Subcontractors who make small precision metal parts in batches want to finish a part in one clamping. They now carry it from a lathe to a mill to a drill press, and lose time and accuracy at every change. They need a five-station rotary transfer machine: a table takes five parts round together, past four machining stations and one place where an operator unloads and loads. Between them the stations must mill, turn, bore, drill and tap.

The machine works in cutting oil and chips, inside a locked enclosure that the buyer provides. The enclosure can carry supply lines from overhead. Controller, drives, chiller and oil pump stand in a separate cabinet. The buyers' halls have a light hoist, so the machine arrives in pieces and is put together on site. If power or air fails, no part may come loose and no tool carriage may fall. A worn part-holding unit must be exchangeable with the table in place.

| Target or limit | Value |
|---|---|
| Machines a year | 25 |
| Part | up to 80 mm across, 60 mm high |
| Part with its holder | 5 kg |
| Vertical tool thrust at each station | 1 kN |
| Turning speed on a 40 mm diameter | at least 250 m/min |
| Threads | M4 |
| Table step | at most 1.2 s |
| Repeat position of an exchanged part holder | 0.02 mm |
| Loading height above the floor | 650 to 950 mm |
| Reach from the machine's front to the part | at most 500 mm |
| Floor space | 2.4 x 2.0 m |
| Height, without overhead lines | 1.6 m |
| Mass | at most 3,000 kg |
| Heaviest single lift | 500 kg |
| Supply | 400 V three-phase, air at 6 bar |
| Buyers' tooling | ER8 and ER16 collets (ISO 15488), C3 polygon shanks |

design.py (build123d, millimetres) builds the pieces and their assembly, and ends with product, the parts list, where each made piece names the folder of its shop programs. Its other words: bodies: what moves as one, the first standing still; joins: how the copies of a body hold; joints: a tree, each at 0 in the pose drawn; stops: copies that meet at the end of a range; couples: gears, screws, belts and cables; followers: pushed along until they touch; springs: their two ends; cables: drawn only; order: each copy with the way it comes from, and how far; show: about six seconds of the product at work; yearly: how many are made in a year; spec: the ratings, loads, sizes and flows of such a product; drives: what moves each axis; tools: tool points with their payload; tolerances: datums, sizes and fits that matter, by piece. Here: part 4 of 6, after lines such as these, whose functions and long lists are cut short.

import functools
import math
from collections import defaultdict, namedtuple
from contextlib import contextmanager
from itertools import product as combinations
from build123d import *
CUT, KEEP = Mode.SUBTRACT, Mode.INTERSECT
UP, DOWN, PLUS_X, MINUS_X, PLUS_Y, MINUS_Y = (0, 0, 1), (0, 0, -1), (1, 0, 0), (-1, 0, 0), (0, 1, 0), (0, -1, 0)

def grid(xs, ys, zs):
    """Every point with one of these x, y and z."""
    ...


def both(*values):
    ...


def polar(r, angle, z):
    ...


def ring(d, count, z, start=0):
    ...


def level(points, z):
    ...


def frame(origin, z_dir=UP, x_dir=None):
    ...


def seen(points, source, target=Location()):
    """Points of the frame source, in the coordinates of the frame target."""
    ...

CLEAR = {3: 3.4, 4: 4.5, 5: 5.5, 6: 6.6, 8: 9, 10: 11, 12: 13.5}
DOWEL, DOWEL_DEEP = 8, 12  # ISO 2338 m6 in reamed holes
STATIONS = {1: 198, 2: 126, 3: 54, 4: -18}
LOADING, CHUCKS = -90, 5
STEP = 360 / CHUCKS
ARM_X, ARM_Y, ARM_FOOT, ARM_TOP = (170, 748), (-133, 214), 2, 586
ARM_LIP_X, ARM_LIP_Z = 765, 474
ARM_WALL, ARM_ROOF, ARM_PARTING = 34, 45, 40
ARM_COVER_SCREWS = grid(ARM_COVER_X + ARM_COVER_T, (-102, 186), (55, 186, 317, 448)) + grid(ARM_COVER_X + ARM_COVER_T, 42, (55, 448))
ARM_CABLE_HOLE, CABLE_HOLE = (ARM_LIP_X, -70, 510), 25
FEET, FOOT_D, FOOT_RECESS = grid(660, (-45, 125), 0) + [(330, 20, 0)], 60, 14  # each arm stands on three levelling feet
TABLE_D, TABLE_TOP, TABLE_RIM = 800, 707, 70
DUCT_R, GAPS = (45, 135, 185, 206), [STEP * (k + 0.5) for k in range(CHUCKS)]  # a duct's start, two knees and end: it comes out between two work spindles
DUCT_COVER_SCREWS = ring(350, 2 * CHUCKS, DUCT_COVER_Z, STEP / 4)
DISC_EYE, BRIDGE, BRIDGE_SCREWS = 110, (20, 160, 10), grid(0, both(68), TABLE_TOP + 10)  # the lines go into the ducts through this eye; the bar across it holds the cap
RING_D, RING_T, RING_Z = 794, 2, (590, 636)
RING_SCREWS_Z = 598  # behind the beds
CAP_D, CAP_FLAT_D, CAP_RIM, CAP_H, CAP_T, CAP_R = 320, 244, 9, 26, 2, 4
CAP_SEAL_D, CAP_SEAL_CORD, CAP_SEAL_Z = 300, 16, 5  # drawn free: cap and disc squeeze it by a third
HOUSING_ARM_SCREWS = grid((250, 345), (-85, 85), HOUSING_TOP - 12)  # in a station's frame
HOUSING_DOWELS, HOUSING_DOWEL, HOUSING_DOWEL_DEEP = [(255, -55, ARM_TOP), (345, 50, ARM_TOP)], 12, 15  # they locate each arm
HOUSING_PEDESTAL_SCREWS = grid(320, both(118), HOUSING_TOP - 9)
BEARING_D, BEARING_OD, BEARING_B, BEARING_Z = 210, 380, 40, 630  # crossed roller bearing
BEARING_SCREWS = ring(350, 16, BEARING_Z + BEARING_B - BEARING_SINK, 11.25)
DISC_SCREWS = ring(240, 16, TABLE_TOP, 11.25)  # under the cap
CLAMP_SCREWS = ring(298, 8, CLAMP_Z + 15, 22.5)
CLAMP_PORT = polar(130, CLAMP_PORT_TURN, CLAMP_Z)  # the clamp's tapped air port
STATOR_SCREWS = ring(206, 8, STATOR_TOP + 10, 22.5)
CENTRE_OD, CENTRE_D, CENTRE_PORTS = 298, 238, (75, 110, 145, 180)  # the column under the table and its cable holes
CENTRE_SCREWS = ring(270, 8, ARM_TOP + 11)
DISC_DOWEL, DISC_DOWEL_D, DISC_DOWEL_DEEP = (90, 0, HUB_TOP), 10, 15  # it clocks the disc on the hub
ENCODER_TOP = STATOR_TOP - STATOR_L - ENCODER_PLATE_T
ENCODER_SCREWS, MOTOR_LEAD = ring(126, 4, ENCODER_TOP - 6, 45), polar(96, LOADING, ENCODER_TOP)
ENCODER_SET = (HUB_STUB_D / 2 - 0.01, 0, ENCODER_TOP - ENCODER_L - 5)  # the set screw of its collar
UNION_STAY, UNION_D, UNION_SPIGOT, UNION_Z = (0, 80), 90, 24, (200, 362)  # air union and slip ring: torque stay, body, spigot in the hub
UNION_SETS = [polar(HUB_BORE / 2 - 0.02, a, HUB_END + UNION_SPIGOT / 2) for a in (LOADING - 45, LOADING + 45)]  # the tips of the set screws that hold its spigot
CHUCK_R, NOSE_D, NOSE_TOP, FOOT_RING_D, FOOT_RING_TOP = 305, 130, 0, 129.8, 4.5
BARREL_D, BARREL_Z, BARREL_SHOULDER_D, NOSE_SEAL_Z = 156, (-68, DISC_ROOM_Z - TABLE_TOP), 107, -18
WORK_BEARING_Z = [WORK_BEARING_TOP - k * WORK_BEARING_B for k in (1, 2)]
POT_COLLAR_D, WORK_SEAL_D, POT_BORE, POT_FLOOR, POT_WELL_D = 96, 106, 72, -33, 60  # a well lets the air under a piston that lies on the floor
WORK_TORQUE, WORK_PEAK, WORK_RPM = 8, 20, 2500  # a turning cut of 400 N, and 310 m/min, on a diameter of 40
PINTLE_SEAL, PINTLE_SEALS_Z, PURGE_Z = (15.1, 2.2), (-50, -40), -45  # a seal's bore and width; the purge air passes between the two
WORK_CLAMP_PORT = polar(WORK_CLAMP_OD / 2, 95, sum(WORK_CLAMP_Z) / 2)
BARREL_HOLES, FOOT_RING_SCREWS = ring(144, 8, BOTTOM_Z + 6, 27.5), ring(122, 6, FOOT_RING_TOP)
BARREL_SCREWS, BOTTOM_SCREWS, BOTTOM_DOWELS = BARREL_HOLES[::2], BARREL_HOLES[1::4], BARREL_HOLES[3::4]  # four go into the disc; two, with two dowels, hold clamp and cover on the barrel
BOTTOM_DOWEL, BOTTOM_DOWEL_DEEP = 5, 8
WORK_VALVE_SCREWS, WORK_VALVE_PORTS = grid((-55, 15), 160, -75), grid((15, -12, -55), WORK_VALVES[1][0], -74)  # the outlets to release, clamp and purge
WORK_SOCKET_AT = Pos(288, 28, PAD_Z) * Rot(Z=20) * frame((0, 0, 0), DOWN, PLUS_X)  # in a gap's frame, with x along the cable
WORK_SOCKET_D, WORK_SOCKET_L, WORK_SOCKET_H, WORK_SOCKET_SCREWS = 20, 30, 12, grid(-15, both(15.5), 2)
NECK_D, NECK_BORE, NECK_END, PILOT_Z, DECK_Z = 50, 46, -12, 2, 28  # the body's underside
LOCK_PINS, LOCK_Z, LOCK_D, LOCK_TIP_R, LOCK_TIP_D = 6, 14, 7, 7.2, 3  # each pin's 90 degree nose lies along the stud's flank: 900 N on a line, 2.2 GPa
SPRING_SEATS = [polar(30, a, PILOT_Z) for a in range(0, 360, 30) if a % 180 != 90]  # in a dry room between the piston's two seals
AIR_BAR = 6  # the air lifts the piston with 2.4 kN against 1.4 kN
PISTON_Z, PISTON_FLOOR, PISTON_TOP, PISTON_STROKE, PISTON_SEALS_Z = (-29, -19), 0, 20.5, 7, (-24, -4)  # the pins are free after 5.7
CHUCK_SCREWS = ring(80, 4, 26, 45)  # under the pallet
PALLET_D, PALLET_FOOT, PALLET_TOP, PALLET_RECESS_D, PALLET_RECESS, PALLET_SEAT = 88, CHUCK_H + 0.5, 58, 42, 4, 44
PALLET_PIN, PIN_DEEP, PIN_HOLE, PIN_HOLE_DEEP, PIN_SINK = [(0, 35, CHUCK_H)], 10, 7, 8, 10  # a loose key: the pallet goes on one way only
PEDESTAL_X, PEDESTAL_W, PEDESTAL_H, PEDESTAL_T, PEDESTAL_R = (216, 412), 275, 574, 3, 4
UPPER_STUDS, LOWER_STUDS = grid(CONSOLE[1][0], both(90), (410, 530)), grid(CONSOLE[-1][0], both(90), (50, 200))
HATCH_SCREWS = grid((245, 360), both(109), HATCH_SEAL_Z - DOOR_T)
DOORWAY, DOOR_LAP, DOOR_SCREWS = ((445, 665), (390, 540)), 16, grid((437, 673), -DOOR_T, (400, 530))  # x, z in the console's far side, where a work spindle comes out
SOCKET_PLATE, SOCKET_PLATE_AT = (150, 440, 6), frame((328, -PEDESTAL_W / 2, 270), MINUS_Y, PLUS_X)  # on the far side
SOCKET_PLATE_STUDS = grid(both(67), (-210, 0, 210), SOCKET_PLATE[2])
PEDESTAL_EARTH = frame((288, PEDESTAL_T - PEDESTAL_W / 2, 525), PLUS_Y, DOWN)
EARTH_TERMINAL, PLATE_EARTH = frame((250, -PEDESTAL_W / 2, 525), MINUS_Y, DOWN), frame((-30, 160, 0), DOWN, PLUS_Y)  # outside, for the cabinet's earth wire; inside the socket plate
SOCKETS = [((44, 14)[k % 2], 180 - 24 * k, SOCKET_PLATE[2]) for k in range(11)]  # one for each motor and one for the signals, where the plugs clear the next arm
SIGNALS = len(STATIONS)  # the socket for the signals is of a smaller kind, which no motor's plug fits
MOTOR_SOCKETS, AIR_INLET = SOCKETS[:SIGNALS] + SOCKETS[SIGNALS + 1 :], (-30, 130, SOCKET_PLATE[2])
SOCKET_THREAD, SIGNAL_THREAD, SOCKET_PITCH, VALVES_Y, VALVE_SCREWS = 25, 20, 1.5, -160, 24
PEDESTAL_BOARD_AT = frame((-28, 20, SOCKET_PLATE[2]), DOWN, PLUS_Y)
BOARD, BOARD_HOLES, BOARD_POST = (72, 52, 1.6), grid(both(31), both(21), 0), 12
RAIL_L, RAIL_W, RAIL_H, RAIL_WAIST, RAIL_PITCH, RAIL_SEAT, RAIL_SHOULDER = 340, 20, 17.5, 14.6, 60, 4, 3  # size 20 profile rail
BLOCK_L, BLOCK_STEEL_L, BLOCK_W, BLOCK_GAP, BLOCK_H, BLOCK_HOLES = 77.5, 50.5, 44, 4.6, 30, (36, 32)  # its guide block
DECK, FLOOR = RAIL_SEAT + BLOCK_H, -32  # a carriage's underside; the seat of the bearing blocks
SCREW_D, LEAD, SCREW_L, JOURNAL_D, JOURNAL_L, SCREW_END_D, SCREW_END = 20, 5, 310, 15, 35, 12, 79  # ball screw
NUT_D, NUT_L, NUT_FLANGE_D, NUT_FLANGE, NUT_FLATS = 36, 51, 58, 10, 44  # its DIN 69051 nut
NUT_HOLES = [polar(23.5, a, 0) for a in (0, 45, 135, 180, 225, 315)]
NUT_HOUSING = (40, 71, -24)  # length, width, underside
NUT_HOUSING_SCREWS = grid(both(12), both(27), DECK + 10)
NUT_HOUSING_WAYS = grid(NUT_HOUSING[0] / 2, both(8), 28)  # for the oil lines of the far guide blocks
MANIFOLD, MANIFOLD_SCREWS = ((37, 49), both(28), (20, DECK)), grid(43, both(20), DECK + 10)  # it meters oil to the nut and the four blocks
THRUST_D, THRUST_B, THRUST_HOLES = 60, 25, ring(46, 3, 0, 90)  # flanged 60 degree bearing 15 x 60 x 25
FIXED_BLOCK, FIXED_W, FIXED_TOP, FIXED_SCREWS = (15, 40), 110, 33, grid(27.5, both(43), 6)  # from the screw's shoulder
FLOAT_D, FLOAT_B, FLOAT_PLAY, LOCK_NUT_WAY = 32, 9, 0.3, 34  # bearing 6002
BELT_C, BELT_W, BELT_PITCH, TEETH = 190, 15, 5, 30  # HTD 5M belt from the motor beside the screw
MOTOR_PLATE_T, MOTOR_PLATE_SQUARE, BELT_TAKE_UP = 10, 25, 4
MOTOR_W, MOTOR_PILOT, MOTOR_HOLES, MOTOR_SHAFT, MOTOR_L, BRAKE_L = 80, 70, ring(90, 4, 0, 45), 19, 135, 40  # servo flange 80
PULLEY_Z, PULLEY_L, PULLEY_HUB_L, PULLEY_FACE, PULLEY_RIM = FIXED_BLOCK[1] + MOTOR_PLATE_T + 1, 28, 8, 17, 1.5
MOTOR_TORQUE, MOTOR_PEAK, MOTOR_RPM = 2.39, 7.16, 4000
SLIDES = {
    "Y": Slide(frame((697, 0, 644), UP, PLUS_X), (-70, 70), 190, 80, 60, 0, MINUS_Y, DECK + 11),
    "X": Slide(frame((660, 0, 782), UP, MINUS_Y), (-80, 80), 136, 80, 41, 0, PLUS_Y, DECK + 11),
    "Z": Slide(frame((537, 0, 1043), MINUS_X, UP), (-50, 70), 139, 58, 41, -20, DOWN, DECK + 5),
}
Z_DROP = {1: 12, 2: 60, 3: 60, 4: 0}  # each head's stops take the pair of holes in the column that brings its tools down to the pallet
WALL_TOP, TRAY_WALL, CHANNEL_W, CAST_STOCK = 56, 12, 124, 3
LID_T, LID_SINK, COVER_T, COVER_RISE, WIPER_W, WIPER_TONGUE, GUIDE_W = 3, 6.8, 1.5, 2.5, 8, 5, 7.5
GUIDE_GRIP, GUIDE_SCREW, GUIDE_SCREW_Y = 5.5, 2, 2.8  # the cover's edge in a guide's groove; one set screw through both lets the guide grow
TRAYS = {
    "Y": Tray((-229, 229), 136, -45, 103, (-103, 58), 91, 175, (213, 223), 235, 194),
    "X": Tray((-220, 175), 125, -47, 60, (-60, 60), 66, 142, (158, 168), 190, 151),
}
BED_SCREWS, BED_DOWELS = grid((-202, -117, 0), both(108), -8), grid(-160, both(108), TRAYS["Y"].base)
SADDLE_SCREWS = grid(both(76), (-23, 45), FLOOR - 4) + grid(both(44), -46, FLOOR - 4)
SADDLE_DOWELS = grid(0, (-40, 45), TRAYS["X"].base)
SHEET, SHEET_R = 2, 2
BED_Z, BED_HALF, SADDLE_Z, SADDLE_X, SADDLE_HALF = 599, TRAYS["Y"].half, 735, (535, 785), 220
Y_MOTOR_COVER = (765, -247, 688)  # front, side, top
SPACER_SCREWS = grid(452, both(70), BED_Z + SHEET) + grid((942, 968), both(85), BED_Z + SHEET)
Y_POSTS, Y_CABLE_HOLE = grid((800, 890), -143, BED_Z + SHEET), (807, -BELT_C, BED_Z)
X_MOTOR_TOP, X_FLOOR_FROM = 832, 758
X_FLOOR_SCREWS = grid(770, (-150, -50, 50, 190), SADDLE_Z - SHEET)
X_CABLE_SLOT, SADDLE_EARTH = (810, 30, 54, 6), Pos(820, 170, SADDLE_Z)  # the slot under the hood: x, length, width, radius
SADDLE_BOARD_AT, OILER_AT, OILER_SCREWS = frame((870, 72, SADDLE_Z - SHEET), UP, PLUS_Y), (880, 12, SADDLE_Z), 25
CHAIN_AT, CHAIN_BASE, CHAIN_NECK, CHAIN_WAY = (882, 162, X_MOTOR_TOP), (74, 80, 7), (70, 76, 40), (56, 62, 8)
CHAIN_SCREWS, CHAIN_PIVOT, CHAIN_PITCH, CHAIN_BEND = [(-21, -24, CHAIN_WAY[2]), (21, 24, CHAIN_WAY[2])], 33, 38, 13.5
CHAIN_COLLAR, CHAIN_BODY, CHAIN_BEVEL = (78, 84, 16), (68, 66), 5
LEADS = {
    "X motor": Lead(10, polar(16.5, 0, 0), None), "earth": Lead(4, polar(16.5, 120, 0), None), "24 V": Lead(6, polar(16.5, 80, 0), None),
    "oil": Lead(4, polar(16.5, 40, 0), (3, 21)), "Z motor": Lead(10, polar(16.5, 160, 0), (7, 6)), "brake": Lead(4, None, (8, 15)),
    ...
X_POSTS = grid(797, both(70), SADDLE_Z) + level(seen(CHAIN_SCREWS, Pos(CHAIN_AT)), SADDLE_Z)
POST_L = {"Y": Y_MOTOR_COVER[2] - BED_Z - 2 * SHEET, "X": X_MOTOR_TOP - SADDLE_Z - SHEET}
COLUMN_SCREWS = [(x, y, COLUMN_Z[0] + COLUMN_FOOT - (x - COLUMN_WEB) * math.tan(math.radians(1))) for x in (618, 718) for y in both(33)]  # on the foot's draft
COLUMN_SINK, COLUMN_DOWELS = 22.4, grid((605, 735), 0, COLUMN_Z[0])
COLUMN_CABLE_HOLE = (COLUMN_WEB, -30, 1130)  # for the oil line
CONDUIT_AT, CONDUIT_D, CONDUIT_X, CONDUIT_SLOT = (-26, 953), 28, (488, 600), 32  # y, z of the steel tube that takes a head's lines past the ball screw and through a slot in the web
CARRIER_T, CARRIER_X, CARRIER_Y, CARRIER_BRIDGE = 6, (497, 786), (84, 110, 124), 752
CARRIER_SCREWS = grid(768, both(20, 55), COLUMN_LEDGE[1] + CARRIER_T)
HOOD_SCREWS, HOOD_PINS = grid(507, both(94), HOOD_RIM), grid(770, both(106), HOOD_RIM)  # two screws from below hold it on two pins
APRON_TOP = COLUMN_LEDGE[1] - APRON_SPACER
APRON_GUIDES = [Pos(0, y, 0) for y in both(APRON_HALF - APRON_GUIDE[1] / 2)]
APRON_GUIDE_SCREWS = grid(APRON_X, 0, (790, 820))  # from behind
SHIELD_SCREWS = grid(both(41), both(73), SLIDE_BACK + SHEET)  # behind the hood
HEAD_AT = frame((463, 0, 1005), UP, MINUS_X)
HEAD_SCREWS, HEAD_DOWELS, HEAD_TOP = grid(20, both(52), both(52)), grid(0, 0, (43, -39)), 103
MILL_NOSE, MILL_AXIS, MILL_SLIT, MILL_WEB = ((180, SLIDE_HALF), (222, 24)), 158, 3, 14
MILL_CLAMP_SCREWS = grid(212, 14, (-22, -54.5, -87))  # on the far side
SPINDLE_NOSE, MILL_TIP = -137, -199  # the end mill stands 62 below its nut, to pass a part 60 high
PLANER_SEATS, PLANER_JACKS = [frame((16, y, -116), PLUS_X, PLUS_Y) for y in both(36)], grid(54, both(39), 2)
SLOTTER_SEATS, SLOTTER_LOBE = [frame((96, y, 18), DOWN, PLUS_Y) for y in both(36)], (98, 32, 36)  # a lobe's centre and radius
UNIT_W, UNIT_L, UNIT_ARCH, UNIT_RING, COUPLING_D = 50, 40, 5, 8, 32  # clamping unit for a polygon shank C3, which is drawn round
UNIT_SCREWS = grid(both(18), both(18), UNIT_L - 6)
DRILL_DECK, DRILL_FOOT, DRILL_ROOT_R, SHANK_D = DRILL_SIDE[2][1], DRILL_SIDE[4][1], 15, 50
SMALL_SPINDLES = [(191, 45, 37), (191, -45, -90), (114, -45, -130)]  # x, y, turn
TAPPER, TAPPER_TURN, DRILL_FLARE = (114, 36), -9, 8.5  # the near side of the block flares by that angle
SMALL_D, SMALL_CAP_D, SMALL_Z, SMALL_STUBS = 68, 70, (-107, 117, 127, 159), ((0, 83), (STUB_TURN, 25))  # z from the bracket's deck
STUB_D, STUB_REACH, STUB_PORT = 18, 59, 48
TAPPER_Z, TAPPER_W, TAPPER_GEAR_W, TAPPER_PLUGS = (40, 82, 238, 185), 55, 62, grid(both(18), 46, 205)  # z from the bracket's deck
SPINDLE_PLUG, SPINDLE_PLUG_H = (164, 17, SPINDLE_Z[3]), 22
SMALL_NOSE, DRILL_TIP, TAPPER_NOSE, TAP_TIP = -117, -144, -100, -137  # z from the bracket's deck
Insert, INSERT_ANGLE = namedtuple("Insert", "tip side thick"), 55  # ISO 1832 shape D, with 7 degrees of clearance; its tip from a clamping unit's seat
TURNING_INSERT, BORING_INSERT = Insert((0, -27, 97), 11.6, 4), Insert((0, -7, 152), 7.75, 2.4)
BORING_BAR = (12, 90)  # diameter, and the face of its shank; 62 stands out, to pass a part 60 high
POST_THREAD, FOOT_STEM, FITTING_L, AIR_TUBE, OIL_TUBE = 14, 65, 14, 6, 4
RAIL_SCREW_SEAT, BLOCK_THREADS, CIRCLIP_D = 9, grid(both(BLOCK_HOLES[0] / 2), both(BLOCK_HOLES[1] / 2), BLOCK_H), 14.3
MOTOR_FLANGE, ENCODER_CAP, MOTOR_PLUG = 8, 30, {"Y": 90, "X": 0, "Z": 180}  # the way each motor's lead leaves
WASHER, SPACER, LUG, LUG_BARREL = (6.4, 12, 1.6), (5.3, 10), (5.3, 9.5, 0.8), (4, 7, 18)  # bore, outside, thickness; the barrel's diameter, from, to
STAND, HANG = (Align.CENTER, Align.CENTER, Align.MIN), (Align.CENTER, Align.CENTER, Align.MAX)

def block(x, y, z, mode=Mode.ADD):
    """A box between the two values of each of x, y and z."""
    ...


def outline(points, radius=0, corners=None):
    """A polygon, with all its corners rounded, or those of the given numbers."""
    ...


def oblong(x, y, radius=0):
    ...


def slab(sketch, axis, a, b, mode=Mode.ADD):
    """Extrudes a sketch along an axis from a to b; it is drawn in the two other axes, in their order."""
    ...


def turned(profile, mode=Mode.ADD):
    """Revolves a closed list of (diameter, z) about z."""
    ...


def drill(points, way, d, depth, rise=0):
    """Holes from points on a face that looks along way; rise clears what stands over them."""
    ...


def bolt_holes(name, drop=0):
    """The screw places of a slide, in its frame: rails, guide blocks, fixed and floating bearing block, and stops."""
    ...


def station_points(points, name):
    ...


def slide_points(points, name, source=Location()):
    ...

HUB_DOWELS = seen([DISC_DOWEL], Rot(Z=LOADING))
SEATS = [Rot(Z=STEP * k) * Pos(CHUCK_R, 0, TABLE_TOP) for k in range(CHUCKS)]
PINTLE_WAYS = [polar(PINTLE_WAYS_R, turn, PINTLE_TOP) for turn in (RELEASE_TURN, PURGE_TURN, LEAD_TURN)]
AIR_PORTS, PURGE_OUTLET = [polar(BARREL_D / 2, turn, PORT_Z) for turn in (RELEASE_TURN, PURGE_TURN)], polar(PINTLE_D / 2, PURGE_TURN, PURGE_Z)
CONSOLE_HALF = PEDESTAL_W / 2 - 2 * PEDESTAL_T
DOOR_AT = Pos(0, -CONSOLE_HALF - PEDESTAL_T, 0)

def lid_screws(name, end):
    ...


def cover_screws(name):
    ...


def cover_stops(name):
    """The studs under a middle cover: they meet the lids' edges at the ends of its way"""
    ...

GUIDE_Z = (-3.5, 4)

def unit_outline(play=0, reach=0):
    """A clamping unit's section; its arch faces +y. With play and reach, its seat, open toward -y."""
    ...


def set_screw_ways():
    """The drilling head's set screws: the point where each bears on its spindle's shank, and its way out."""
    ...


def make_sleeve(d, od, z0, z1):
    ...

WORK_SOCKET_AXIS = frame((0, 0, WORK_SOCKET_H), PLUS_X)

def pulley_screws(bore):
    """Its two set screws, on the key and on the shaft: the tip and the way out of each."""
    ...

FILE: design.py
def stub_frames():
    return [Rot(Z=turn) * Pos(0, 0, z) for turn, z in SMALL_STUBS]


def make_drilling_spindle():
    nose, band, cap, top = SMALL_Z
    with BuildPart() as body:
        turned([(20.1, nose), (SHANK_D - 4, nose), (SHANK_D, nose + 2), (SHANK_D, 0), (SMALL_D, 0), (SMALL_D, band), (SMALL_D - 4, band), (SMALL_D - 4, cap), (SMALL_CAP_D, cap),
                (SMALL_CAP_D, top - 1), (SMALL_CAP_D - 2, top), (14, top), (14, top + 18), (6, top + 18), (6, top + 8), (0, top + 8), (0, -20), (20.1, -20)])
        with Locations(*[stub * Rot(Y=90) for stub in stub_frames()]):
            Cylinder(STUB_D / 2, STUB_REACH, align=STAND)
        with Locations(*[stub * Pos(STUB_PORT, 0, 0) for stub in stub_frames()]):
            Cylinder(6, STUB_D / 2 + 3, align=STAND)
    return body.part


def make_coolant_coupling():
    return make_sleeve(9, 16, STUB_D / 2 + 3, STUB_D / 2 + 27)


def make_coolant_nipple():
    with BuildPart() as nipple:
        turned([(5, STUB_D / 2 + 3), (9, STUB_D / 2 + 3), (9, STUB_D / 2 + 27), (13, STUB_D / 2 + 27), (13, STUB_D / 2 + 31), (9, STUB_D / 2 + 33), (9, STUB_D / 2 + 42), (5, STUB_D / 2 + 42)])
    return nipple.part


def make_tapping_spindle():
    gear, flange_z, top, foot = TAPPER_Z
    with BuildPart() as body:
        turned([(20.1, DRILL_FOOT - DRILL_DECK), (SHANK_D, DRILL_FOOT - DRILL_DECK), (SHANK_D, 0), (SMALL_CAP_D, 0), (SMALL_CAP_D, gear), (0, gear), (0, -20), (20.1, -20)])
        slab(oblong(both(TAPPER_GEAR_W / 2), both(TAPPER_GEAR_W / 2), 4), "Z", gear, flange_z)
        slab(oblong(both(TAPPER_W / 2), both(TAPPER_W / 2), 2), "Z", flange_z, top)
        corners = ring(66, 4, flange_z, 45)
        drill(corners, UP, 18, 0, 35)
        with Locations(*corners):  # the motor's screws
            Cylinder(4.25, 5, align=STAND)
        for x, y, z in TAPPER_PLUGS:  # the angled foot of each plug
            block((x - 10, x + 10), (0, y), (foot, z - 3))
            with Locations((x, y, foot)):
                Cylinder(12, z - foot, align=STAND)
    return body.part


def make_servo_plug():
    with BuildPart() as plug:
        turned([(0, 0), (22, 0), (26, 3), (26, 42), (24, 43), (24, 45), (27, 46), (27, 50), (24, 51), (26, 53), (26, 78), (22, 80), (22, 86), (24, 87), (24, 95), (20, 97), (0, 97)])
    return plug.part


def make_clamping_unit():
    with BuildPart() as unit:
        slab(unit_outline(), "Z", 0, UNIT_L)
        drill(UNIT_SCREWS, UP, CLEAR[5], UNIT_L)
        drill(UNIT_SCREWS, UP, 9, 0, UNIT_L)
        turned(tool_shank()[:-1] + [(0, UNIT_L + UNIT_RING)], CUT)
    return unit.part


def tool_shank():
    """A tool's shank, with the collar behind which its unit grips."""
    return [(0, UNIT_L - 12), (25, UNIT_L - 12), (25, UNIT_L - 8), (22, UNIT_L - 8), (22, UNIT_L + UNIT_RING), (COUPLING_D, UNIT_L + UNIT_RING)]


def insert_screw(insert):  # drawn as one with its tool
    (_, y, z), head = insert.tip, 0.45 * insert.side
    centre = Vector(polar(insert.side * math.cos(math.radians(INSERT_ANGLE / 2)), -45, 0))
    with BuildPart() as screw:
        turned([(0, 0), (head, 0), (0.7 * head, -insert.thick / 2), (0.7 * head, -insert.thick - 0.5), (0, -insert.thick - 0.5)])
    return frame((0, y + centre.X, z + centre.Y), PLUS_X) * screw.part


def make_insert(insert):
    """Its rake face lies in the plane of the work's axis, and both edges clear the work by 17.5 degrees."""
    (_, y, z), screw = insert.tip, insert_screw(insert)
    a, b = (Vector(polar(insert.side, -45 + side * INSERT_ANGLE / 2, 0)) for side in (-1, 1))
    with BuildPart() as plate:
        extrude(Plane.YZ * outline([(y + p.X, z + p.Y) for p in (Vector(), a, a + b, b)]), amount=insert.thick, dir=MINUS_X, taper=7)
        add(screw, mode=CUT)
    return plate.part


def make_turning_tool():
    (_, y, z), insert, screw = TURNING_INSERT.tip, make_insert(TURNING_INSERT), insert_screw(TURNING_INSERT)
    with BuildPart() as tool:
        turned(tool_shank() + [(COUPLING_D, z - 31), (0, z - 31)])
        section = ring(COUPLING_D, 8, 0, 22.5)
        loft([Plane.XY.offset(z - 31) * outline([p[:2] for p in section]), Plane.XY.offset(z - 4.5) * outline([(0.3 * u - 4, y + 10 + 0.45 * v) for u, v, _ in section])], ruled=True)
        block((0, COUPLING_D), both(COUPLING_D), (z - 16, z), CUT)
        add(insert, mode=CUT)
        add(screw)
    return tool.part


def make_boring_bar():  # drawn as one with the steel shank into which it is shrunk
    (d, face), (_, _, tip), insert, screw = BORING_BAR, BORING_INSERT.tip, make_insert(BORING_INSERT), insert_screw(BORING_INSERT)
    with BuildPart() as tool:
        turned(tool_shank() + [(COUPLING_D, face - 16), (20, face), (d, face), (d, tip - 5), (8, tip - 2), (0, tip - 2)])
        block((0, COUPLING_D), both(COUPLING_D), (tip - 11, tip), CUT)
        add(insert, mode=CUT)
        add(screw)
    return tool.part


# ======== Layout: each copy is listed where it is fitted, in the order of assembly ========
PLACES, BODIES, ORDER = defaultdict(list), defaultdict(list), [[]]
JOINS, JOINTS, COUPLES, FOLLOWERS, STOPS, DRIVES, SPRINGS, TOOLS, CABLES = ([] for _ in range(9))
HERE = Location()


class Site:
    """A frame on a body, in which pieces are placed and fitted."""

    def __init__(self, body, place=HERE):
        self.body, self.place = body, place

    def at(self, place):
        return Site(self.body, self.place * place)

    def on(self, body):
        return Site(body, self.place)

    def point(self, p):
        return [round(v, 3) for v in (self.place * Pos(p)).position]

    def way(self, w):
        return [round(v, 6) for v in ((self.place * Pos(w)).position - self.place.position).normalized()]

    def add(self, piece, *places, join=None):
        names = []
        for place in places or [HERE]:
            PLACES[piece].append(self.place * place)
            names.append(f"{piece}-{len(PLACES[piece])}")
        BODIES[self.body] += names
        JOINS.extend([name, *join] for name in names if join)
        return names

    def put(self, copies, way=None, travel=0, path=(), **words):
        if way:
            words.update({"from": self.way(way), "travel": travel})
        if path:
            words["path"] = [[round(v * Vector(move).length, 3) for v in self.way(move)] for move in path]
        ORDER[-1].append({"put": copies, **words})

    def fit(self, piece, way=None, travel=0, *places, join=None, **words):
        names = self.add(piece, *places, join=join)
        self.put(names, way, travel, **words)
        return names

    def screws(self, piece, points, way, travel=None, **words):
        """Screws or pins, whose name ends in their length."""
        return self.fit(piece, way, travel or int(piece.split("x")[-1]) + 3, *[frame(p, way) for p in points], **words)

    def dowels(self, piece, mouths, way, host, deep=DOWEL_DEEP):
        return self.screws(piece, [Vector(p) - Vector(way) * deep for p in mouths], way, join=(host, "press"))

    def dowel_pair(self, size, mouths, way, host, deep=DOWEL_DEEP):
        """A round dowel, and a diamond pin whose lands lie across the line between the two."""
        first, second = map(Vector, mouths)
        self.dowels(f"Dowel {size}", [first], way, host, deep)
        self.fit(f"Diamond pin {size}", way, int(size.split("x")[-1]) + 3, frame(second - Vector(way) * deep, way, first - second), join=(host, "press"))

    @contextmanager
    def group(self, name, way=None, travel=0, **words):
        ORDER.append([])
        yield
        steps = ORDER.pop()
        ORDER[0].append({"group": name, "steps": steps})
        self.put([f"@{name}"], way, travel, **words)

    def joint(self, name, kind, body, p, axis, **words):
        JOINTS.append({"name": name, "type": kind, "on": self.body, "moves": body, "at": self.point(p), "axis": self.way(axis), **words})

    def via(self, *stops):
        """Points of a cable, each with the way in which it runs there."""
        return [[self.body, self.point(p), self.way(w)] for p, w in stops]


def cable(d, *runs, finish="black rubber"):
    CABLES.append({"d": d, "finish": finish, "through": [stop for run in runs for stop in run]})


def drive(joint, by, rated, peak, speed, **words):
    DRIVES.append({"joint": joint, "by": by, "rated": rated, "peak": peak, "speed": speed, **words})


BASE, TABLE = Site("base"), Site("table", Rot(Z=LOADING))
PEDESTAL = BASE.at(Rot(Z=LOADING))
ALONG = frame((0, 0, 0), PLUS_X, PLUS_Y)  # what is drawn along z then lies along a slide


def fit_arm(n, site):
    with site.group(f"arm {n}", PLUS_X, 700):
        (arm,) = site.fit("Arm")
        site.fit("Levelling foot", DOWN, FOOT_STEM + 15, *map(Pos, FEET))
        for x, y, z in level(FEET, ARM_FOOT + ARM_WALL):
            site.fit("Nut M20", None, 0, Pos(x, y, z), path=[(0, 0, 60), (ARM_LIP_X + 15 - x, 0, 0)])
        site.fit("Cable bush", PLUS_X, 20, frame(ARM_CABLE_HOLE, PLUS_X), join=(arm, "press"))
        site.fit("Arm cover", PLUS_X, 40)
        site.screws("Button screw M8x16", ARM_COVER_SCREWS, PLUS_X)
        site.dowel_pair("8x40", level(station_points(BED_DOWELS, "Y"), ARM_TOP), UP, arm)


def fit_board(site, sheet):
    """The site lies on the sheet's far face."""
    site.fit("Standoff M3x12", DOWN, BOARD_POST + 3, *map(Pos, BOARD_HOLES), join=(sheet, "press"))
    site.fit("Terminal board", UP, 30, Pos(0, 0, BOARD_POST))
    site.screws("Cap screw M3x8", level(BOARD_HOLES, BOARD_POST + BOARD[2]), UP)


def fit_earth(site, sheet, t):
    """The site lies on the sheet, which is left bare there, with x toward the wire."""
    length = 10 if t <= PEDESTAL_T else 15
    site.fit(f"Clinch stud M5x{length}", DOWN, length + 3, Pos(0, 0, -t), join=(sheet, "press"))
    site.fit("Earth lug", UP, 15)
    site.fit("Flange nut M5", UP, 15, Pos(0, 0, LUG[2]))

def fit_pedestal(site):
    plate = site.at(SOCKET_PLATE_AT)
    with site.group("pedestal", PLUS_X, 600):
        (body,) = site.fit("Pedestal body")
        plate.fit("Clinch stud M5x15", DOWN, 18, *map(Pos, level(SOCKET_PLATE_STUDS, -PEDESTAL_T)), join=(body, "press"))
        for place in (PEDESTAL_EARTH, EARTH_TERMINAL):
            fit_earth(site.at(place), body, PEDESTAL_T)
        sides = [site.fit(piece, PLUS_X, 30, place, join=(body, "weld"))[0] for piece, place in (("Console side", Pos(0, CONSOLE_HALF, 0)), ("Console door side", DOOR_AT))]
        (front,) = site.fit("Console front", PLUS_X, 330, join=(sides[0], "weld"))
        JOINS.append([front, sides[1], "weld"])
        site.fit("Pedestal top", UP, 30, join=(body, "weld"))
        for piece, studs in (("Upper panel", UPPER_STUDS), ("Lower panel", LOWER_STUDS)):
            with site.group(piece.lower(), PLUS_X, 30):
                (panel,) = site.fit(piece)
                site.fit("Weld stud M5x12", MINUS_X, 15, *[frame(p, PLUS_X) for p in studs], join=(panel, "weld"))
            site.fit("Flange nut M5", MINUS_X, 520, *[frame((x - PEDESTAL_T, y, z), MINUS_X) for x, y, z in studs])
        with plate.group("socket plate", UP, 70):
            (sheet,) = plate.fit("Socket plate")
            fit_earth(plate.at(PLATE_EARTH), sheet, SOCKET_PLATE[2])
            plate.fit("Socket", UP, 15, *map(Pos, MOTOR_SOCKETS))
            plate.fit("Signal socket", UP, 15, Pos(SOCKETS[SIGNALS]))
            plate.fit("Air inlet", UP, 25, Pos(AIR_INLET))
            plate.fit("Valve terminal", DOWN, 20, frame((0, VALVES_Y, 0), DOWN, PLUS_X))
            plate.screws("Cap screw M5x16", grid(both(VALVE_SCREWS), VALVES_Y, -10), DOWN)
            fit_board(plate.at(PEDESTAL_BOARD_AT), sheet)
        plate.fit("Flange nut M5", UP, 10, *map(Pos, SOCKET_PLATE_STUDS))


def fit_table():
    table, stay = TABLE.at(Rot(Z=-LOADING)), (*UNION_STAY, ENCODER_TOP - POST_L["Y"])
    with BASE.group("table drive"):
        BASE.fit("Table housing")
        stator = BASE.fit("Table stator", DOWN, 20)
        BASE.screws("Cap screw M6x20", STATOR_SCREWS, UP)
        with BASE.group("encoder plate", DOWN, 20):
            BASE.fit("Encoder plate")
            BASE.fit("Post M5x85", DOWN, 10, Pos(stay))
            BASE.screws("Cap screw M5x16", [(*UNION_STAY, ENCODER_TOP + 6)], UP)
        BASE.screws("Cap screw M6x25", level(STATOR_SCREWS, ENCODER_TOP), DOWN)
        (tube,) = BASE.fit("Centre column", DOWN, 220)
        BASE.fit("Cable bush", MINUS_Y, 20, *[frame((0, -CENTRE_OD / 2, z), MINUS_Y) for z in CENTRE_PORTS], join=(tube, "press"))
        BASE.screws("Cap screw M8x25", CENTRE_SCREWS, UP, 60)
        with BASE.group("ring clamp", UP, 60):
            BASE.fit("Ring clamp")
            BASE.fit("Air fitting", DOWN, 10, frame(CLAMP_PORT, DOWN))
        BASE.screws("Cap screw M6x25", CLAMP_SCREWS, UP)
        BASE.put(BASE.add("Table bearing outer ring") + table.add("Table bearing inner ring"), UP, 20)
        BASE.screws("Cap screw M12x50", BEARING_SCREWS, UP)
        with table.group("hub", UP, 310):
            (hub,) = table.fit("Hub")
            rotor = table.fit("Table rotor", DOWN, 210, join=(hub, "press"))
            table.fit("V-ring", DOWN, 310, join=(hub, "press"))
            table.dowels("Dowel 10x30", HUB_DOWELS, UP, hub, DISC_DOWEL_DEEP)
        with BASE.group("encoder", DOWN, 480):
            BASE.put(BASE.add("Table encoder") + table.add("Table encoder shaft"))
            table.screws("Set screw M5x5", [Vector(ENCODER_SET) + (5, 0, 0)], PLUS_X, 20)
        BASE.screws("Cap screw M5x16", ENCODER_SCREWS, DOWN, 480)
        BASE.put(BASE.add("Air union") + table.add("Air union shaft"), DOWN, 440)
        BASE.screws("Button screw M5x10", [(*UNION_STAY, stay[2] - 2)], DOWN, 400)
        for x, y, z in UNION_SETS:
            way = Vector(x, y).normalized()
            table.screws("Set screw M6x8", [Vector(x, y, z) + way * 8], way, 20)
    for n, angle in STATIONS.items():
        fit_arm(n, BASE.at(Rot(Z=angle)))
    fit_pedestal(PEDESTAL)
    for n, angle in STATIONS.items():
        BASE.at(Rot(Z=angle)).dowel_pair("12x35", HOUSING_DOWELS, UP, f"Arm-{n}", HOUSING_DOWEL_DEEP)
    BASE.screws("Cap screw M12x30", [p for angle in STATIONS.values() for p in seen(HOUSING_ARM_SCREWS, Rot(Z=angle))], UP)
    PEDESTAL.screws("Cap screw M8x25", HOUSING_PEDESTAL_SCREWS, UP)
    BASE.fit("Lower ring", UP, 100)
    for angle in STATIONS.values():
        BASE.at(Rot(Z=angle)).screws("Button screw M5x10", [(RING_D / 2, 0, RING_SCREWS_Z)], PLUS_X)
    seats = [TABLE.at(seat) for seat in SEATS]
    # Any work spindle can be changed at the loading place, through the console's door and the hatch; the first goes in that way
    to_door = sum(DOORWAY[0]) / 2 - CHUCK_R
    with TABLE.group("disc", UP, 100):
        TABLE.fit("Table disc")
        TABLE.fit("Duct cover", DOWN, 50)
        TABLE.screws("Button screw M4x8", DUCT_COVER_SCREWS, DOWN)
        for seat, angle in zip(seats, GAPS):
            seat.fit("Work valves", DOWN, 30)
            seat.screws("Cap screw M5x45", WORK_VALVE_SCREWS, DOWN)
            socket = TABLE.at(Rot(Z=angle) * WORK_SOCKET_AT)
            socket.put(socket.add("Work socket") + socket.add("Work plug", WORK_SOCKET_AXIS), UP, 30)
            socket.screws("Button screw M4x8", WORK_SOCKET_SCREWS, UP)
        shafts = [fit_work_spindle(n, seat, way=DOWN, travel=40) for n, seat in enumerate(seats[1:], 2)]
    TABLE.screws("Cap screw M12x70", DISC_SCREWS, UP)
    shafts.insert(0, fit_work_spindle(1, seats[0], path=[(0, 0, -150), (to_door, 0, 0), (0, 0, -40), (0, -PEDESTAL_W, 0)]))
    for piece in ("Hatch seal", "Hatch cover"):
        PEDESTAL.fit(piece, path=[(0, 0, -100), (to_door, 0, 0), (0, -PEDESTAL_W, 0)])
    PEDESTAL.screws("Button screw M5x12", HATCH_SCREWS, DOWN)
    PEDESTAL.fit("Service door", MINUS_Y, 30, DOOR_AT)
    PEDESTAL.at(DOOR_AT).screws("Button screw M5x10", DOOR_SCREWS, MINUS_Y)
    for n, (seat, shaft) in enumerate(zip(seats, shafts), 1):
        fit_chuck(n, seat.on(f"C{n}"), shaft)
    TABLE.fit("Cap bridge", UP, 20)
    TABLE.screws("Cap screw M5x20", BRIDGE_SCREWS, UP)
    TABLE.fit("Cap seal", UP, 20, Pos(0, 0, TABLE_TOP + CAP_SEAL_Z))
    with TABLE.group("cap", UP, 30):
        (cap,) = TABLE.fit("Cap", None, 0, Pos(0, 0, TABLE_TOP))
        TABLE.fit("Weld stud M8x40", DOWN, 30, Pos(0, 0, TABLE_TOP + CAP_H - CAP_T), join=(cap, "weld"))
    BASE.joint("index", "hinge", "table", (0, 0, BEARING_Z), UP)
    drive("index", stator + rotor, 65, 250, 144, brake=True)  # a step of 1 s asks 115 N m, 52 over the cycle


def fit_work_spindle(n, site, **way_in):
    """The cartridge goes into the disc from below. Gives its shaft."""
    name = f"C{n}"
    shaft = site.on(name)
    with site.group(f"work spindle {n}", **way_in):
        (housing,) = site.fit("Spindle housing")
        site.fit("Housing seal", None, 0, Pos(0, 0, NOSE_SEAL_Z), in_place="opened")  # stretched over the housing
        site.dowel_pair("5x30", level(BOTTOM_DOWELS, BARREL_Z[0]), DOWN, housing, BOTTOM_DOWEL_DEEP)
        site.fit("Bearing spacer", UP, 35)
        with site.group(f"work shaft {n}", UP, 90):
            (pot,) = shaft.fit("Chuck cylinder")
            shaft.fit("Seal ring", UP, 10, join=(pot, "press"))
            for z in WORK_BEARING_Z:
                site.put(site.add("Work bearing outer ring", Pos(0, 0, z)) + shaft.add("Work bearing inner ring", Pos(0, 0, z), join=(pot, "press")), DOWN, 85)
            shaft.fit("Work lock nut", DOWN, 60)
            rotor = shaft.fit("Work rotor", DOWN, 50, join=(pot, "press"))
            shaft.fit("Work encoder ring", DOWN, 10, join=(pot, "glue"))
        with site.group(f"bearing cover {n}", UP, 10):
            (cover,) = site.fit("Bearing cover")
            site.fit("Shaft seal", UP, 10, join=(cover, "press"))
        site.screws("Countersunk screw M3x12", FOOT_RING_SCREWS, UP)
        stator = site.fit("Work stator", DOWN, 60, join=(housing, "glue"))
        site.fit("Work clamp", DOWN, 30)  # screws and dowels pass it with play: it is shut on the shaft, which centres it, before the screws are drawn tight
        with site.group(f"spindle cover {n}", DOWN, 60):
            (bottom,) = site.fit("Spindle cover")
            site.fit("Work encoder", UP, 55, join=(bottom, "glue"))
            site.screws("Set screw M5x5", [PINTLE_WAYS[1]], UP)
            site.fit("Piston switch", UP, 30, Pos(PINTLE_WAYS[2]), join=(bottom, "glue"))
            site.fit("Rotary seal", None, 0, *[Pos(0, 0, z) for z in PINTLE_SEALS_Z], in_place="opened")  # stretched over the pintle
        site.screws("Cap screw M5x30", BOTTOM_SCREWS, DOWN)
        for x, y, z in AIR_PORTS + [WORK_CLAMP_PORT]:
            site.fit("Air fitting", (x, y, 0), 10, frame((x, y, z), (x, y, 0)))
    site.screws("Cap screw M5x70", BARREL_SCREWS, DOWN)
    site.joint(name, "hinge", name, (0, 0, WORK_BEARING_Z[0]), UP)
    drive(name, stator + rotor, WORK_TORQUE, WORK_PEAK, 6 * WORK_RPM, brake=True)  # under the mill and the drills its clamp holds the angle
    return pot


def fit_chuck(n, site, pot):
    name = f"chuck {n}"
    piston_site, outward = site.on(name), [Vector(p) for p in ring(2, LOCK_PINS, 0)]
    with site.group(f"lock {n}", UP, 40):
        (body,) = site.fit("Chuck body")
        site.dowels("Dowel 6x16", PALLET_PIN, UP, body, PIN_DEEP)
        with site.group(f"sleeve {n}", DOWN, 45):
            site.fit("Lock sleeve", join=(body, "press"))
            pins = [site.fit("Lock pin", out, 10, frame((0, 0, LOCK_Z), out))[0] for out in outward]
        springs = site.fit("Chuck spring", DOWN, 50, *map(Pos, level(SPRING_SEATS, PISTON_Z[1])))
        spread = lambda by: {pin: [round(by * v, 3) for v in site.way(out)] for pin, out in zip(pins, outward)}
        with site.group(f"piston {n}", DOWN, 40, aside=spread(-0.6)):
            (piston,) = piston_site.fit("Chuck piston")
            for piece, z in zip(("O-ring", "Neck O-ring"), PISTON_SEALS_Z):
                piston_site.fit(piece, None, 0, Pos(0, 0, z), in_place="opened")  # stretched over the piston
    site.screws("Cap screw M4x30", CHUCK_SCREWS, UP)
    with site.group(f"pallet {n}", UP, 35, aside=spread(1.9) | {piston: [0, 0, PISTON_STROKE]}):
        (pallet,) = site.fit("Pallet")
        site.fit("Pallet skirt", DOWN, 10, join=(pallet, "press"))
        site.fit("Draw stud", DOWN, 10)
        site.screws("Cap screw M10x16", [(0, 0, PALLET_SEAT)], UP)
    site.joint(name, "slide", name, (0, 0, PISTON_Z[0]), UP, range=[0, PISTON_STROKE])
    STOPS.extend([{"joint": name, "at": 0, "between": [piston, pins[0]]}, {"joint": name, "at": PISTON_STROKE, "between": [piston, body]}])
    for spring, (x, y, _) in zip(springs, SPRING_SEATS):
        SPRINGS.append({"copy": spring, "from": [site.body, site.point((x, y, DECK_Z))], "to": [name, site.point((x, y, PISTON_Z[1]))]})
    thrust = round(AIR_BAR / 10 * math.pi / 4 * POT_BORE**2, -2)
    drive(name, [pot, piston], thrust, thrust, 50)
    TOOLS.append({"on": pallet, "at": site.point((0, 0, PALLET_TOP)), "payload_kg": 5})


def fit_slide(n, axis, fixed, moving, drop=0, **words):
    """Rails, ball screw, belt and motor of one axis; both sites are the station's frame. Gives the carriage's site."""
    s, name = SLIDES[axis], f"{axis}{n}"
    (rails, _, fixed_screws, floating_screws, stops), travel = bolt_holes(axis, drop), [to - drop for to in s.travel]
    way, carriage_site = fixed.at(s.at), moving.at(s.at)
    end, far = way.at(Pos(s.shoulder, 0, 0)), way.at(Pos(s.shoulder - SCREW_L, 0, 0))
    belt = end.at(frame((0, 0, 0), PLUS_X, s.motor))
    screw, motor, flange_x = belt.on(f"{name} screw"), belt.at(Pos(BELT_C, 0, FIXED_BLOCK[1])), NUT_HOUSING[0] / 2
    rotor = motor.on(f"{name} motor")

    buffers = way.fit("Stop", UP, 90, *map(Pos, stops))
    way.fit("Rail", UP, 60, *[Pos(s.rail_x, y, RAIL_SEAT) for y in both(s.gauge)])
    way.screws("Cap screw M5x20", level(rails, RAIL_SEAT + RAIL_SCREW_SEAT), UP)
    carriage_site.fit("Guide block", PLUS_X, 320, *map(Pos, grid(both(s.blocks), both(s.gauge), RAIL_SEAT)))
    with way.group(f"{name} screw", UP, 90):
        spindle, nut = screw.add("Ball screw") + carriage_site.add("Ball nut", Pos(flange_x, 0, 0) * ALONG)
        way.put([spindle, nut])
        (housing,) = carriage_site.fit("Nut housing", MINUS_X, 220)
        carriage_site.at(ALONG).screws("Cap screw M6x20", level(NUT_HOLES, flange_x + NUT_FLANGE), UP)
        small = Pos(-FLOAT_B, 0, 0) * ALONG
        far.put(far.add("Floating bearing outer ring", small) + far.on(screw.body).add("Floating bearing inner ring", small, join=(spindle, "press")), MINUS_X, 20)
        far.on(screw.body).fit("Circlip", MINUS_X, 10, small)
        far.fit("Floating bearing block", MINUS_X, 25)
        end.put(end.add("Thrust bearing outer ring", ALONG) + screw.add("Thrust bearing inner ring"), PLUS_X, SCREW_END + 5)
        screw.fit("Lock nut", UP, SCREW_END)
        end.fit("Fixed bearing block", PLUS_X, SCREW_END)
        end.at(ALONG).screws("Cap screw M6x35", THRUST_HOLES, DOWN)
        screw.fit("Key", PLUS_X, 10)
    way.screws("Cap screw M10x50", fixed_screws, UP)
    way.screws("Cap screw M8x50", floating_screws, UP)
    with belt.group(f"{name} motor", UP, 45 if axis != "Z" else 200):
        belt.fit("Motor plate", None, 0, Pos(0, 0, FIXED_BLOCK[1]))
        servo = motor.add("Brake servo" if axis == "Z" else "Servo", Rot(Z=MOTOR_PLUG[axis])) + rotor.add("Brake servo shaft" if axis == "Z" else "Servo shaft")
        motor.put(servo, DOWN, 45)
        motor.fit("Washer M6", UP, 10, *map(Pos, level(MOTOR_HOLES, MOTOR_PLATE_T)))
        motor.screws("Cap screw M6x20", level(MOTOR_HOLES, MOTOR_PLATE_T + WASHER[2]), UP)  # drawn tight once the belt is on and taut
        motor_pulley = fit_pulley("Motor pulley", rotor.at(Pos(0, 0, PULLEY_Z - FIXED_BLOCK[1])), MOTOR_SHAFT)
    belt.screws("Cap screw M6x20", grid(both(MOTOR_PLATE_SQUARE), both(MOTOR_PLATE_SQUARE), FIXED_BLOCK[1] + MOTOR_PLATE_T), UP)
    screw_pulley = fit_pulley("Screw pulley", screw.at(Pos(0, 0, PULLEY_Z)), SCREW_END_D)
    (band,) = belt.fit("Belt", None, 0, Pos(0, 0, PULLEY_Z + PULLEY_HUB_L + PULLEY_RIM + PULLEY_FACE / 2), in_place="wound")  # it slides on with that pulley

    way.joint(name, "slide", moving.body, (0, 0, 0), PLUS_X, range=travel, **words)
    STOPS.extend({"joint": name, "at": to, "between": [housing, buffer]} for to, buffer in zip(travel, buffers))
    belt.joint(screw.body, "hinge", screw.body, (0, 0, 0), UP)
    motor.joint(rotor.body, "hinge", rotor.body, (0, 0, 0), UP)
    COUPLES.append({"follows": screw.body, "drive": name, "ratio": -360 / LEAD, "between": [spindle, nut], "unit": True})
    COUPLES.append({"follows": rotor.body, "drive": screw.body, "between": [motor_pulley, screw_pulley], "belt": band})
    push = 0.9 * 2 * math.pi / LEAD * 1000  # newtons for each newton metre
    drive(name, servo, round(MOTOR_TORQUE * push, -2), round(MOTOR_PEAK * push, -2), MOTOR_RPM * LEAD // 60, brake=axis == "Z")
    return carriage_site


def fit_pulley(piece, site, bore):
    with site.group(f"{site.body} pulley", UP, PULLEY_L + 5):
        (pulley,) = site.fit(piece)
        for tip, way in pulley_screws(bore):
            site.screws("Set screw M5x5", [Vector(tip) + Vector(way) * 5], way, 25)
    return pulley


def fit_carriage(piece, axis, site, dowels):
    """Its dowels are pressed in on the bench, so that no guide block takes the force."""
    with site.group(f"carriage of {site.body}", UP, 60):
        (carriage_copy,) = site.fit(piece)
        site.dowel_pair("8x24", dowels, UP, carriage_copy)
        site.fit("Oil manifold", DOWN, 10)
        site.screws("Cap screw M5x20", MANIFOLD_SCREWS, UP)
    site.screws("Cap screw M5x10" if axis == "Z" else "Cap screw M5x16", bolt_holes(axis)[1], UP)
    site.screws("Cap screw M6x20", NUT_HOUSING_SCREWS, UP)
    return carriage_copy


def fit_sliding_covers(n, axis, way, carriage_site, carriage_copy, lids):
    t, name, turns = TRAYS[axis], f"{axis}{n} cover", (Rot(Z=0), Rot(Z=180))
    way.screws("Countersunk screw M3x8", lid_screws(axis, -1) + lid_screws(axis, 1), UP)
    middle = way.on(name)
    with way.group(name, UP, 60):
        (cover,) = middle.fit(f"{axis} middle cover")
        studs = middle.fit("Clinch stud M4x6", UP, 10, *[frame(p, DOWN) for p in cover_stops(axis)], join=(cover, "press"))
        for turn in turns:
            middle.at(turn).fit(f"{axis} guide", PLUS_Y, 15, Pos(0, t.half, WALL_TOP))
            middle.at(turn).screws("Set screw M2x6", [(0, t.half + GUIDE_SCREW_Y, WALL_TOP + GUIDE_Z[1])], UP)
            middle.at(turn).fit(f"{axis} wiper", PLUS_X, 15, Pos(t.mid - WIPER_W, 0, WALL_TOP), join=(cover, "glue"))
    with way.group(f"{axis}{n} top cover", UP, 50):
        (top,) = carriage_site.fit(f"{axis} top cover")
        for turn in turns:
            carriage_site.at(turn).fit(f"{axis} wiper", PLUS_X, 15, Pos(t.top - WIPER_W, 0, WALL_TOP + COVER_RISE), join=(top, "glue"))
    carriage_site.screws("Button screw M4x8", cover_screws(axis), UP)
    ends = [v / 2 for v in SLIDES[axis].travel]
    way.joint(name, "slide", name, (0, 0, WALL_TOP), PLUS_X, range=ends)
    STOPS.extend({"joint": name, "at": to, "between": [stud, edge]} for to, stud, edge in zip(ends, studs, lids))
    FOLLOWERS.append({"joint": name, "between": [cover, carriage_copy], "pushed": True})


def fit_bed(n, base, saddle):
    way = base.at(SLIDES["Y"].at)
    base.fit("Bed spacer", UP, 40)
    way.fit("Bed", UP, 40)
    way.screws("Cap screw M12x70", BED_SCREWS, UP)
    carriage_site = fit_slide(n, "Y", base, saddle)
    carriage_copy = fit_carriage("Y carriage", "Y", carriage_site, slide_points(SADDLE_DOWELS, "Y", SLIDES["X"].at))
    base.fit("Bed end cap", UP, 110)
    base.fit("Y belt cover", PLUS_X, 260)
    base.screws("Button screw M5x10", SPACER_SCREWS, UP)
    base.fit("Grommet", DOWN, 10, Pos(Y_CABLE_HOLE))
    base.fit("Post M5x85", UP, 100, *map(Pos, Y_POSTS))
    base.screws("Button screw M5x10", level(Y_POSTS, BED_Z), DOWN)
    base.fit("Y motor cover", UP, 100)
    base.screws("Button screw M5x10", level(Y_POSTS, Y_MOTOR_COVER[2]), UP)
    lids = way.fit("Y front lid", UP, 50) + way.fit("Y rear lid", UP, 50)
    fit_sliding_covers(n, "Y", way, carriage_site, carriage_copy, lids)


def fit_saddle(n, saddle, column):
    way, chain = saddle.at(SLIDES["X"].at), saddle.at(Pos(CHAIN_AT))
    with saddle.group(f"saddle {n}", UP, 30):
        way.fit("Saddle")
        carriage_site = fit_slide(n, "X", saddle, column)
        with saddle.group(f"belt cover {n}", DOWN, 110):
            (floor,) = saddle.fit("X belt cover")
            saddle.fit("Post M5x95", UP, 10, *map(Pos, X_POSTS))
            saddle.fit("Oil distributor", UP, 10, Pos(OILER_AT))
            saddle.screws("Button screw M5x10", level(X_POSTS + seen(grid(both(OILER_SCREWS), 0, 0), Pos(OILER_AT)), SADDLE_Z - SHEET), DOWN)
            fit_board(saddle.at(SADDLE_BOARD_AT), floor)
            fit_earth(saddle.at(SADDLE_EARTH), floor, SHEET)
        saddle.screws("Button screw M5x10", X_FLOOR_SCREWS, DOWN)
    way.screws("Cap screw M10x30", SADDLE_SCREWS, UP)
    with saddle.group(f"motor cover {n}", UP, 110):
        (roof,) = saddle.fit("X motor roof")
        saddle.fit("X motor wall", DOWN, 10, join=(roof, "weld"))
        saddle.fit("Roof transit", UP, 12, Pos(X_CABLE_SLOT[0], 0, X_MOTOR_TOP))
    saddle.screws("Button screw M5x10", level(X_POSTS[:2], X_MOTOR_TOP), UP)
    (chain_flange,) = chain.fit("Chain flange", UP, 10)
    chain.screws("Button screw M5x20", CHAIN_SCREWS, UP)
    chain.fit("Chain transit", UP, 45, join=(chain_flange, "press"))
    chain.fit("Cable chain", UP, 20, Pos(0, 0, CHAIN_PIVOT))
    for side in (-1, 1):
        chain.screws("Button screw M6x10", [(side * CHAIN_COLLAR[0] / 2, 0, CHAIN_PIVOT)], (side, 0, 0))
    carriage_copy = fit_carriage("X carriage", "X", carriage_site, slide_points(COLUMN_DOWELS, "X"))
    lids = way.fit("X lid", UP, 30, Rot(Z=180), HERE)
    fit_sliding_covers(n, "X", way, carriage_site, carriage_copy, lids)


def fit_column(n, column, slide):
    (casting,) = column.fit("Column", UP, 30)
    column.fit("Cable bush", PLUS_X, 20, frame(COLUMN_CABLE_HOLE, PLUS_X), join=(casting, "press"))
    column.screws("Countersunk screw M10x40", COLUMN_SCREWS, UP)
    with column.group(f"hood carrier {n}", UP, 380):
        (carrier,) = column.fit("Hood carrier")
        column.dowels("Dowel 6x16", HOOD_PINS, UP, carrier, CARRIER_T)
    column.screws("Button screw M5x16", CARRIER_SCREWS, UP)
    # The tools pass below the pallets' tops only beside a pallet or between two chucks; over a pallet the controller's limits hold them.
    carriage_site = fit_slide(n, "Z", column, slide, Z_DROP[n], after={"index": STEP / 2})
    carriage_copy = fit_carriage("Z slide", "Z", carriage_site, slide_points(HEAD_DOWELS, "Z", HEAD_AT))
    if n in (1, 4):  # the heads that have motors
        way = slide.at(frame((0, *CONDUIT_AT), PLUS_X))
        (tube,) = way.fit("Conduit", UP, 120, join=(carriage_copy, "glue"))
        way.fit("Conduit bush", UP, 10, join=(tube, "press"))
    with column.group(f"apron {n}", MINUS_X, 100):
        column.fit("Apron")
        column.fit("Apron guide", MINUS_X, 30, *APRON_GUIDES)
        column.screws("Cap screw M3x8", [p for place in APRON_GUIDES for p in seen(APRON_GUIDE_SCREWS, place)], PLUS_X)
    column.fit("Spacer M5x10", MINUS_X, 30, *map(Pos, level(HOOD_SCREWS, APRON_TOP)))
    carriage_site.fit("Z shield" if n in (1, 4) else "Low Z shield", UP, 50)
    carriage_site.screws("Button screw M4x8", SHIELD_SCREWS, UP)
    with column.group(f"hood {n}", UP, 460):
        (hood,) = column.fit("Hood")
        column.fit("Insert M5", DOWN, 10, *[frame(p, DOWN) for p in HOOD_SCREWS], join=(hood, "press"))
    for x, y, z in level(HOOD_SCREWS, APRON_TOP - SHEET):
        column.fit("Button screw M5x25", None, 0, frame((x, y, z), DOWN), path=[(0, 0, -28), (0, 2 * y, 0)])


def fit_spindle(site, piece, name, tool, tip, nut, nose, ratings, *more):
    """A bought spindle with its shaft, collet and tool; the site lies on its axis."""
    rotor = site.on(name)
    unit = site.add(piece) + rotor.add(f"{piece} shaft")
    with site.group(name, UP, 260):
        site.put(unit + [copy for part, *places in more for copy in site.add(part, *places)])
        with rotor.group(f"{name} tool", DOWN, 45):  # shrunk together on the bench, so that the spindle's bearings take no force
            (collet,) = rotor.fit(f"{tool} collet", None, 0, Pos(0, 0, nose))
            (cutter,) = rotor.fit(tool, DOWN, 45, Pos(0, 0, tip), join=(collet, "press"))
        rotor.fit(nut, DOWN, 85, Pos(0, 0, nose))
    site.joint(name, "hinge", name, (0, 0, 0), DOWN)
    rated, rpm = ratings
    drive(name, unit, rated, 2 * rated, 6 * rpm)
    TOOLS.append({"on": cutter, "at": site.point((0, 0, tip)), "payload_kg": 0.2})
    return unit[0]

def fit_milling_head(head):
    (bracket,) = head.fit("Milling bracket", PLUS_X, 20)
    head.screws("Cap screw M8x35", [p for p in HEAD_SCREWS if p[2] > 0], PLUS_X)
    for x, y, z in (p for p in HEAD_SCREWS if p[2] < 0):
        head.fit("Cap screw M8x35", None, 0, frame((x, y, z), PLUS_X), path=[(38, 0, 0), (0, y / 2, 0)])
    x, y, z = SPINDLE_PLUG
    body = fit_spindle(head.at(Pos(MILL_AXIS, 0, 0)), "Milling spindle", "milling spindle", "End mill", MILL_TIP, "Collet nut ER16", SPINDLE_NOSE, (2, 30000), ["Spindle collar"], ["Spindle plug", Pos(x - MILL_AXIS, y, z)])
    JOINS.append([body, bracket, "clamp"])
    head.screws("Cap screw M8x30", MILL_CLAMP_SCREWS, PLUS_Y)


def fit_tool_units(head, piece, kind, tool, seats, insert):
    head.fit(piece, PLUS_X, 20)
    head.screws("Cap screw M8x35", HEAD_SCREWS, PLUS_X, 160)
    for seat in map(head.at, seats):
        unit = [seat.add(f"{kind} {part}")[0] for part in ("unit", "unit ring", tool, "insert")]
        seat.put(unit, UP, UNIT_L + 5)
        seat.screws("Cap screw M5x45", UNIT_SCREWS, UP, max(150, insert.tip[2] + 18))  # from beyond the tool's tip
        TOOLS.append({"on": unit[2], "at": seat.point(insert.tip), "payload_kg": 0.2})


def fit_drilling_head(head):
    head.fit("Drilling bracket", PLUS_X, 20)
    head.screws("Cap screw M8x35", HEAD_SCREWS, PLUS_X)
    ports = [stub * Pos(STUB_PORT, 0, 0) for stub in stub_frames()]
    for k, (x, y, turn) in enumerate(SMALL_SPINDLES, 1):
        site = head.at(Pos(x, y, DRILL_DECK) * Rot(Z=turn))
        fit_spindle(site, "Drilling spindle", f"drilling spindle {k}", "Drill", DRILL_TIP, "Collet nut ER8", SMALL_NOSE, (0.5, 45000), ["Spindle band"], ["Coolant coupling", *ports], ["Coolant nipple", *ports])
    site = head.at(Pos(*TAPPER, DRILL_DECK) * Rot(Z=TAPPER_TURN))
    fit_spindle(site, "Tapping spindle", "tapping spindle", "Tap", TAP_TIP, "Collet nut ER8", TAPPER_NOSE, (1.1, 6000), ["Servo plug", *map(Pos, TAPPER_PLUGS)])
    for tip, way in set_screw_ways():
        head.screws("Set screw M8x10", [tip + Vector(way) * 10], way, 40)


def fit_station(n, place):
    base, saddle, column, slide = (Site(body, place) for body in ("base", f"saddle {n}", f"column {n}", f"slide {n}"))
    fit_bed(n, base, saddle)
    fit_saddle(n, saddle, column)
    fit_column(n, column, slide)
    head = slide.at(HEAD_AT)
    if n == 1:
        fit_milling_head(head)
    elif n == 2:
        fit_tool_units(head, "Planing plate", "Turning", "tool", PLANER_SEATS, TURNING_INSERT)
    elif n == 3:
        fit_tool_units(head, "Slotting block", "Boring", "bar", SLOTTER_SEATS, BORING_INSERT)
    else:
        fit_drilling_head(head)
    wire_station(n, base, saddle, column, head)


# ======== Cables, air tubes and oil lines ========
AIR, OIL, WATER, EARTH = "blue plastic", "clear plastic", "clear plastic", "#9cc020 plastic"
LUG_END = ((LUG_BARREL[2], 0, LUG_BARREL[0] / 2 + 0.1), MINUS_X)
SERVO_LEAD, WORK_LEAD, BUS_LEAD, SENSOR_LEAD = LEADS["X motor"].d, 8, 4, 2.5


def socket_back(k, shift=0):
    """Where a cable meets the back of one of the pedestal's sockets."""
    x, y, _ = SOCKETS[k]
    return PEDESTAL.at(SOCKET_PLATE_AT).via(((x, y + shift, -45), UP), ((x, y + shift, SOCKET_PLATE[2] - 10), UP))


def oil_carriage(axis, site, *feed):
    """The line that feeds a carriage's manifold, and those from there to the ball nut and the four guide blocks."""
    s, ((near, far), (_, half), (under, _)) = SLIDES[axis], MANIFOLD
    middle, cap, inner, z = (near + far) / 2, (BLOCK_L + BLOCK_STEEL_L) / 4, s.gauge - BLOCK_W / 2 + 0.7, DECK - 7
    line = lambda *stops: cable(OIL_TUBE, site.via(*stops), finish=OIL)
    cable(OIL_TUBE, *feed, finish=OIL)
    line(((middle, 22, under), DOWN), ((middle - 6, 38, 4), (-1, 0.3, -0.4)), ((NUT_HOUSING[0] / 2 + NUT_FLANGE / 2, NUT_FLANGE_D / 2, 0), MINUS_Y))
    for side in (-1, 1):
        out = (0, side, 0)
        if axis == "Z":  # no room beside the nut's housing: through it
            y = side * NUT_HOUSING_WAYS[1][1]
            line(((far, side * 18, z), PLUS_X), ((s.blocks + cap, side * inner, z), out))
            line(((near, y, z + 1), MINUS_X), ((-NUT_HOUSING[0], y, z + 1), MINUS_X), ((-s.blocks - cap, side * inner, z), out))
        else:
            line(((near + 4, side * half, z + 3), out), ((near - 10, side * 44, z + 3), MINUS_X), ((s.blocks - cap, side * inner, z + 3), out))
            line(((middle, side * half, z - 2), out), ((near - 10, side * 41, z - 2), MINUS_X), ((cap - s.blocks + 16, side * 41, z - 2), MINUS_X), ((cap - s.blocks, side * inner, z - 2), out))
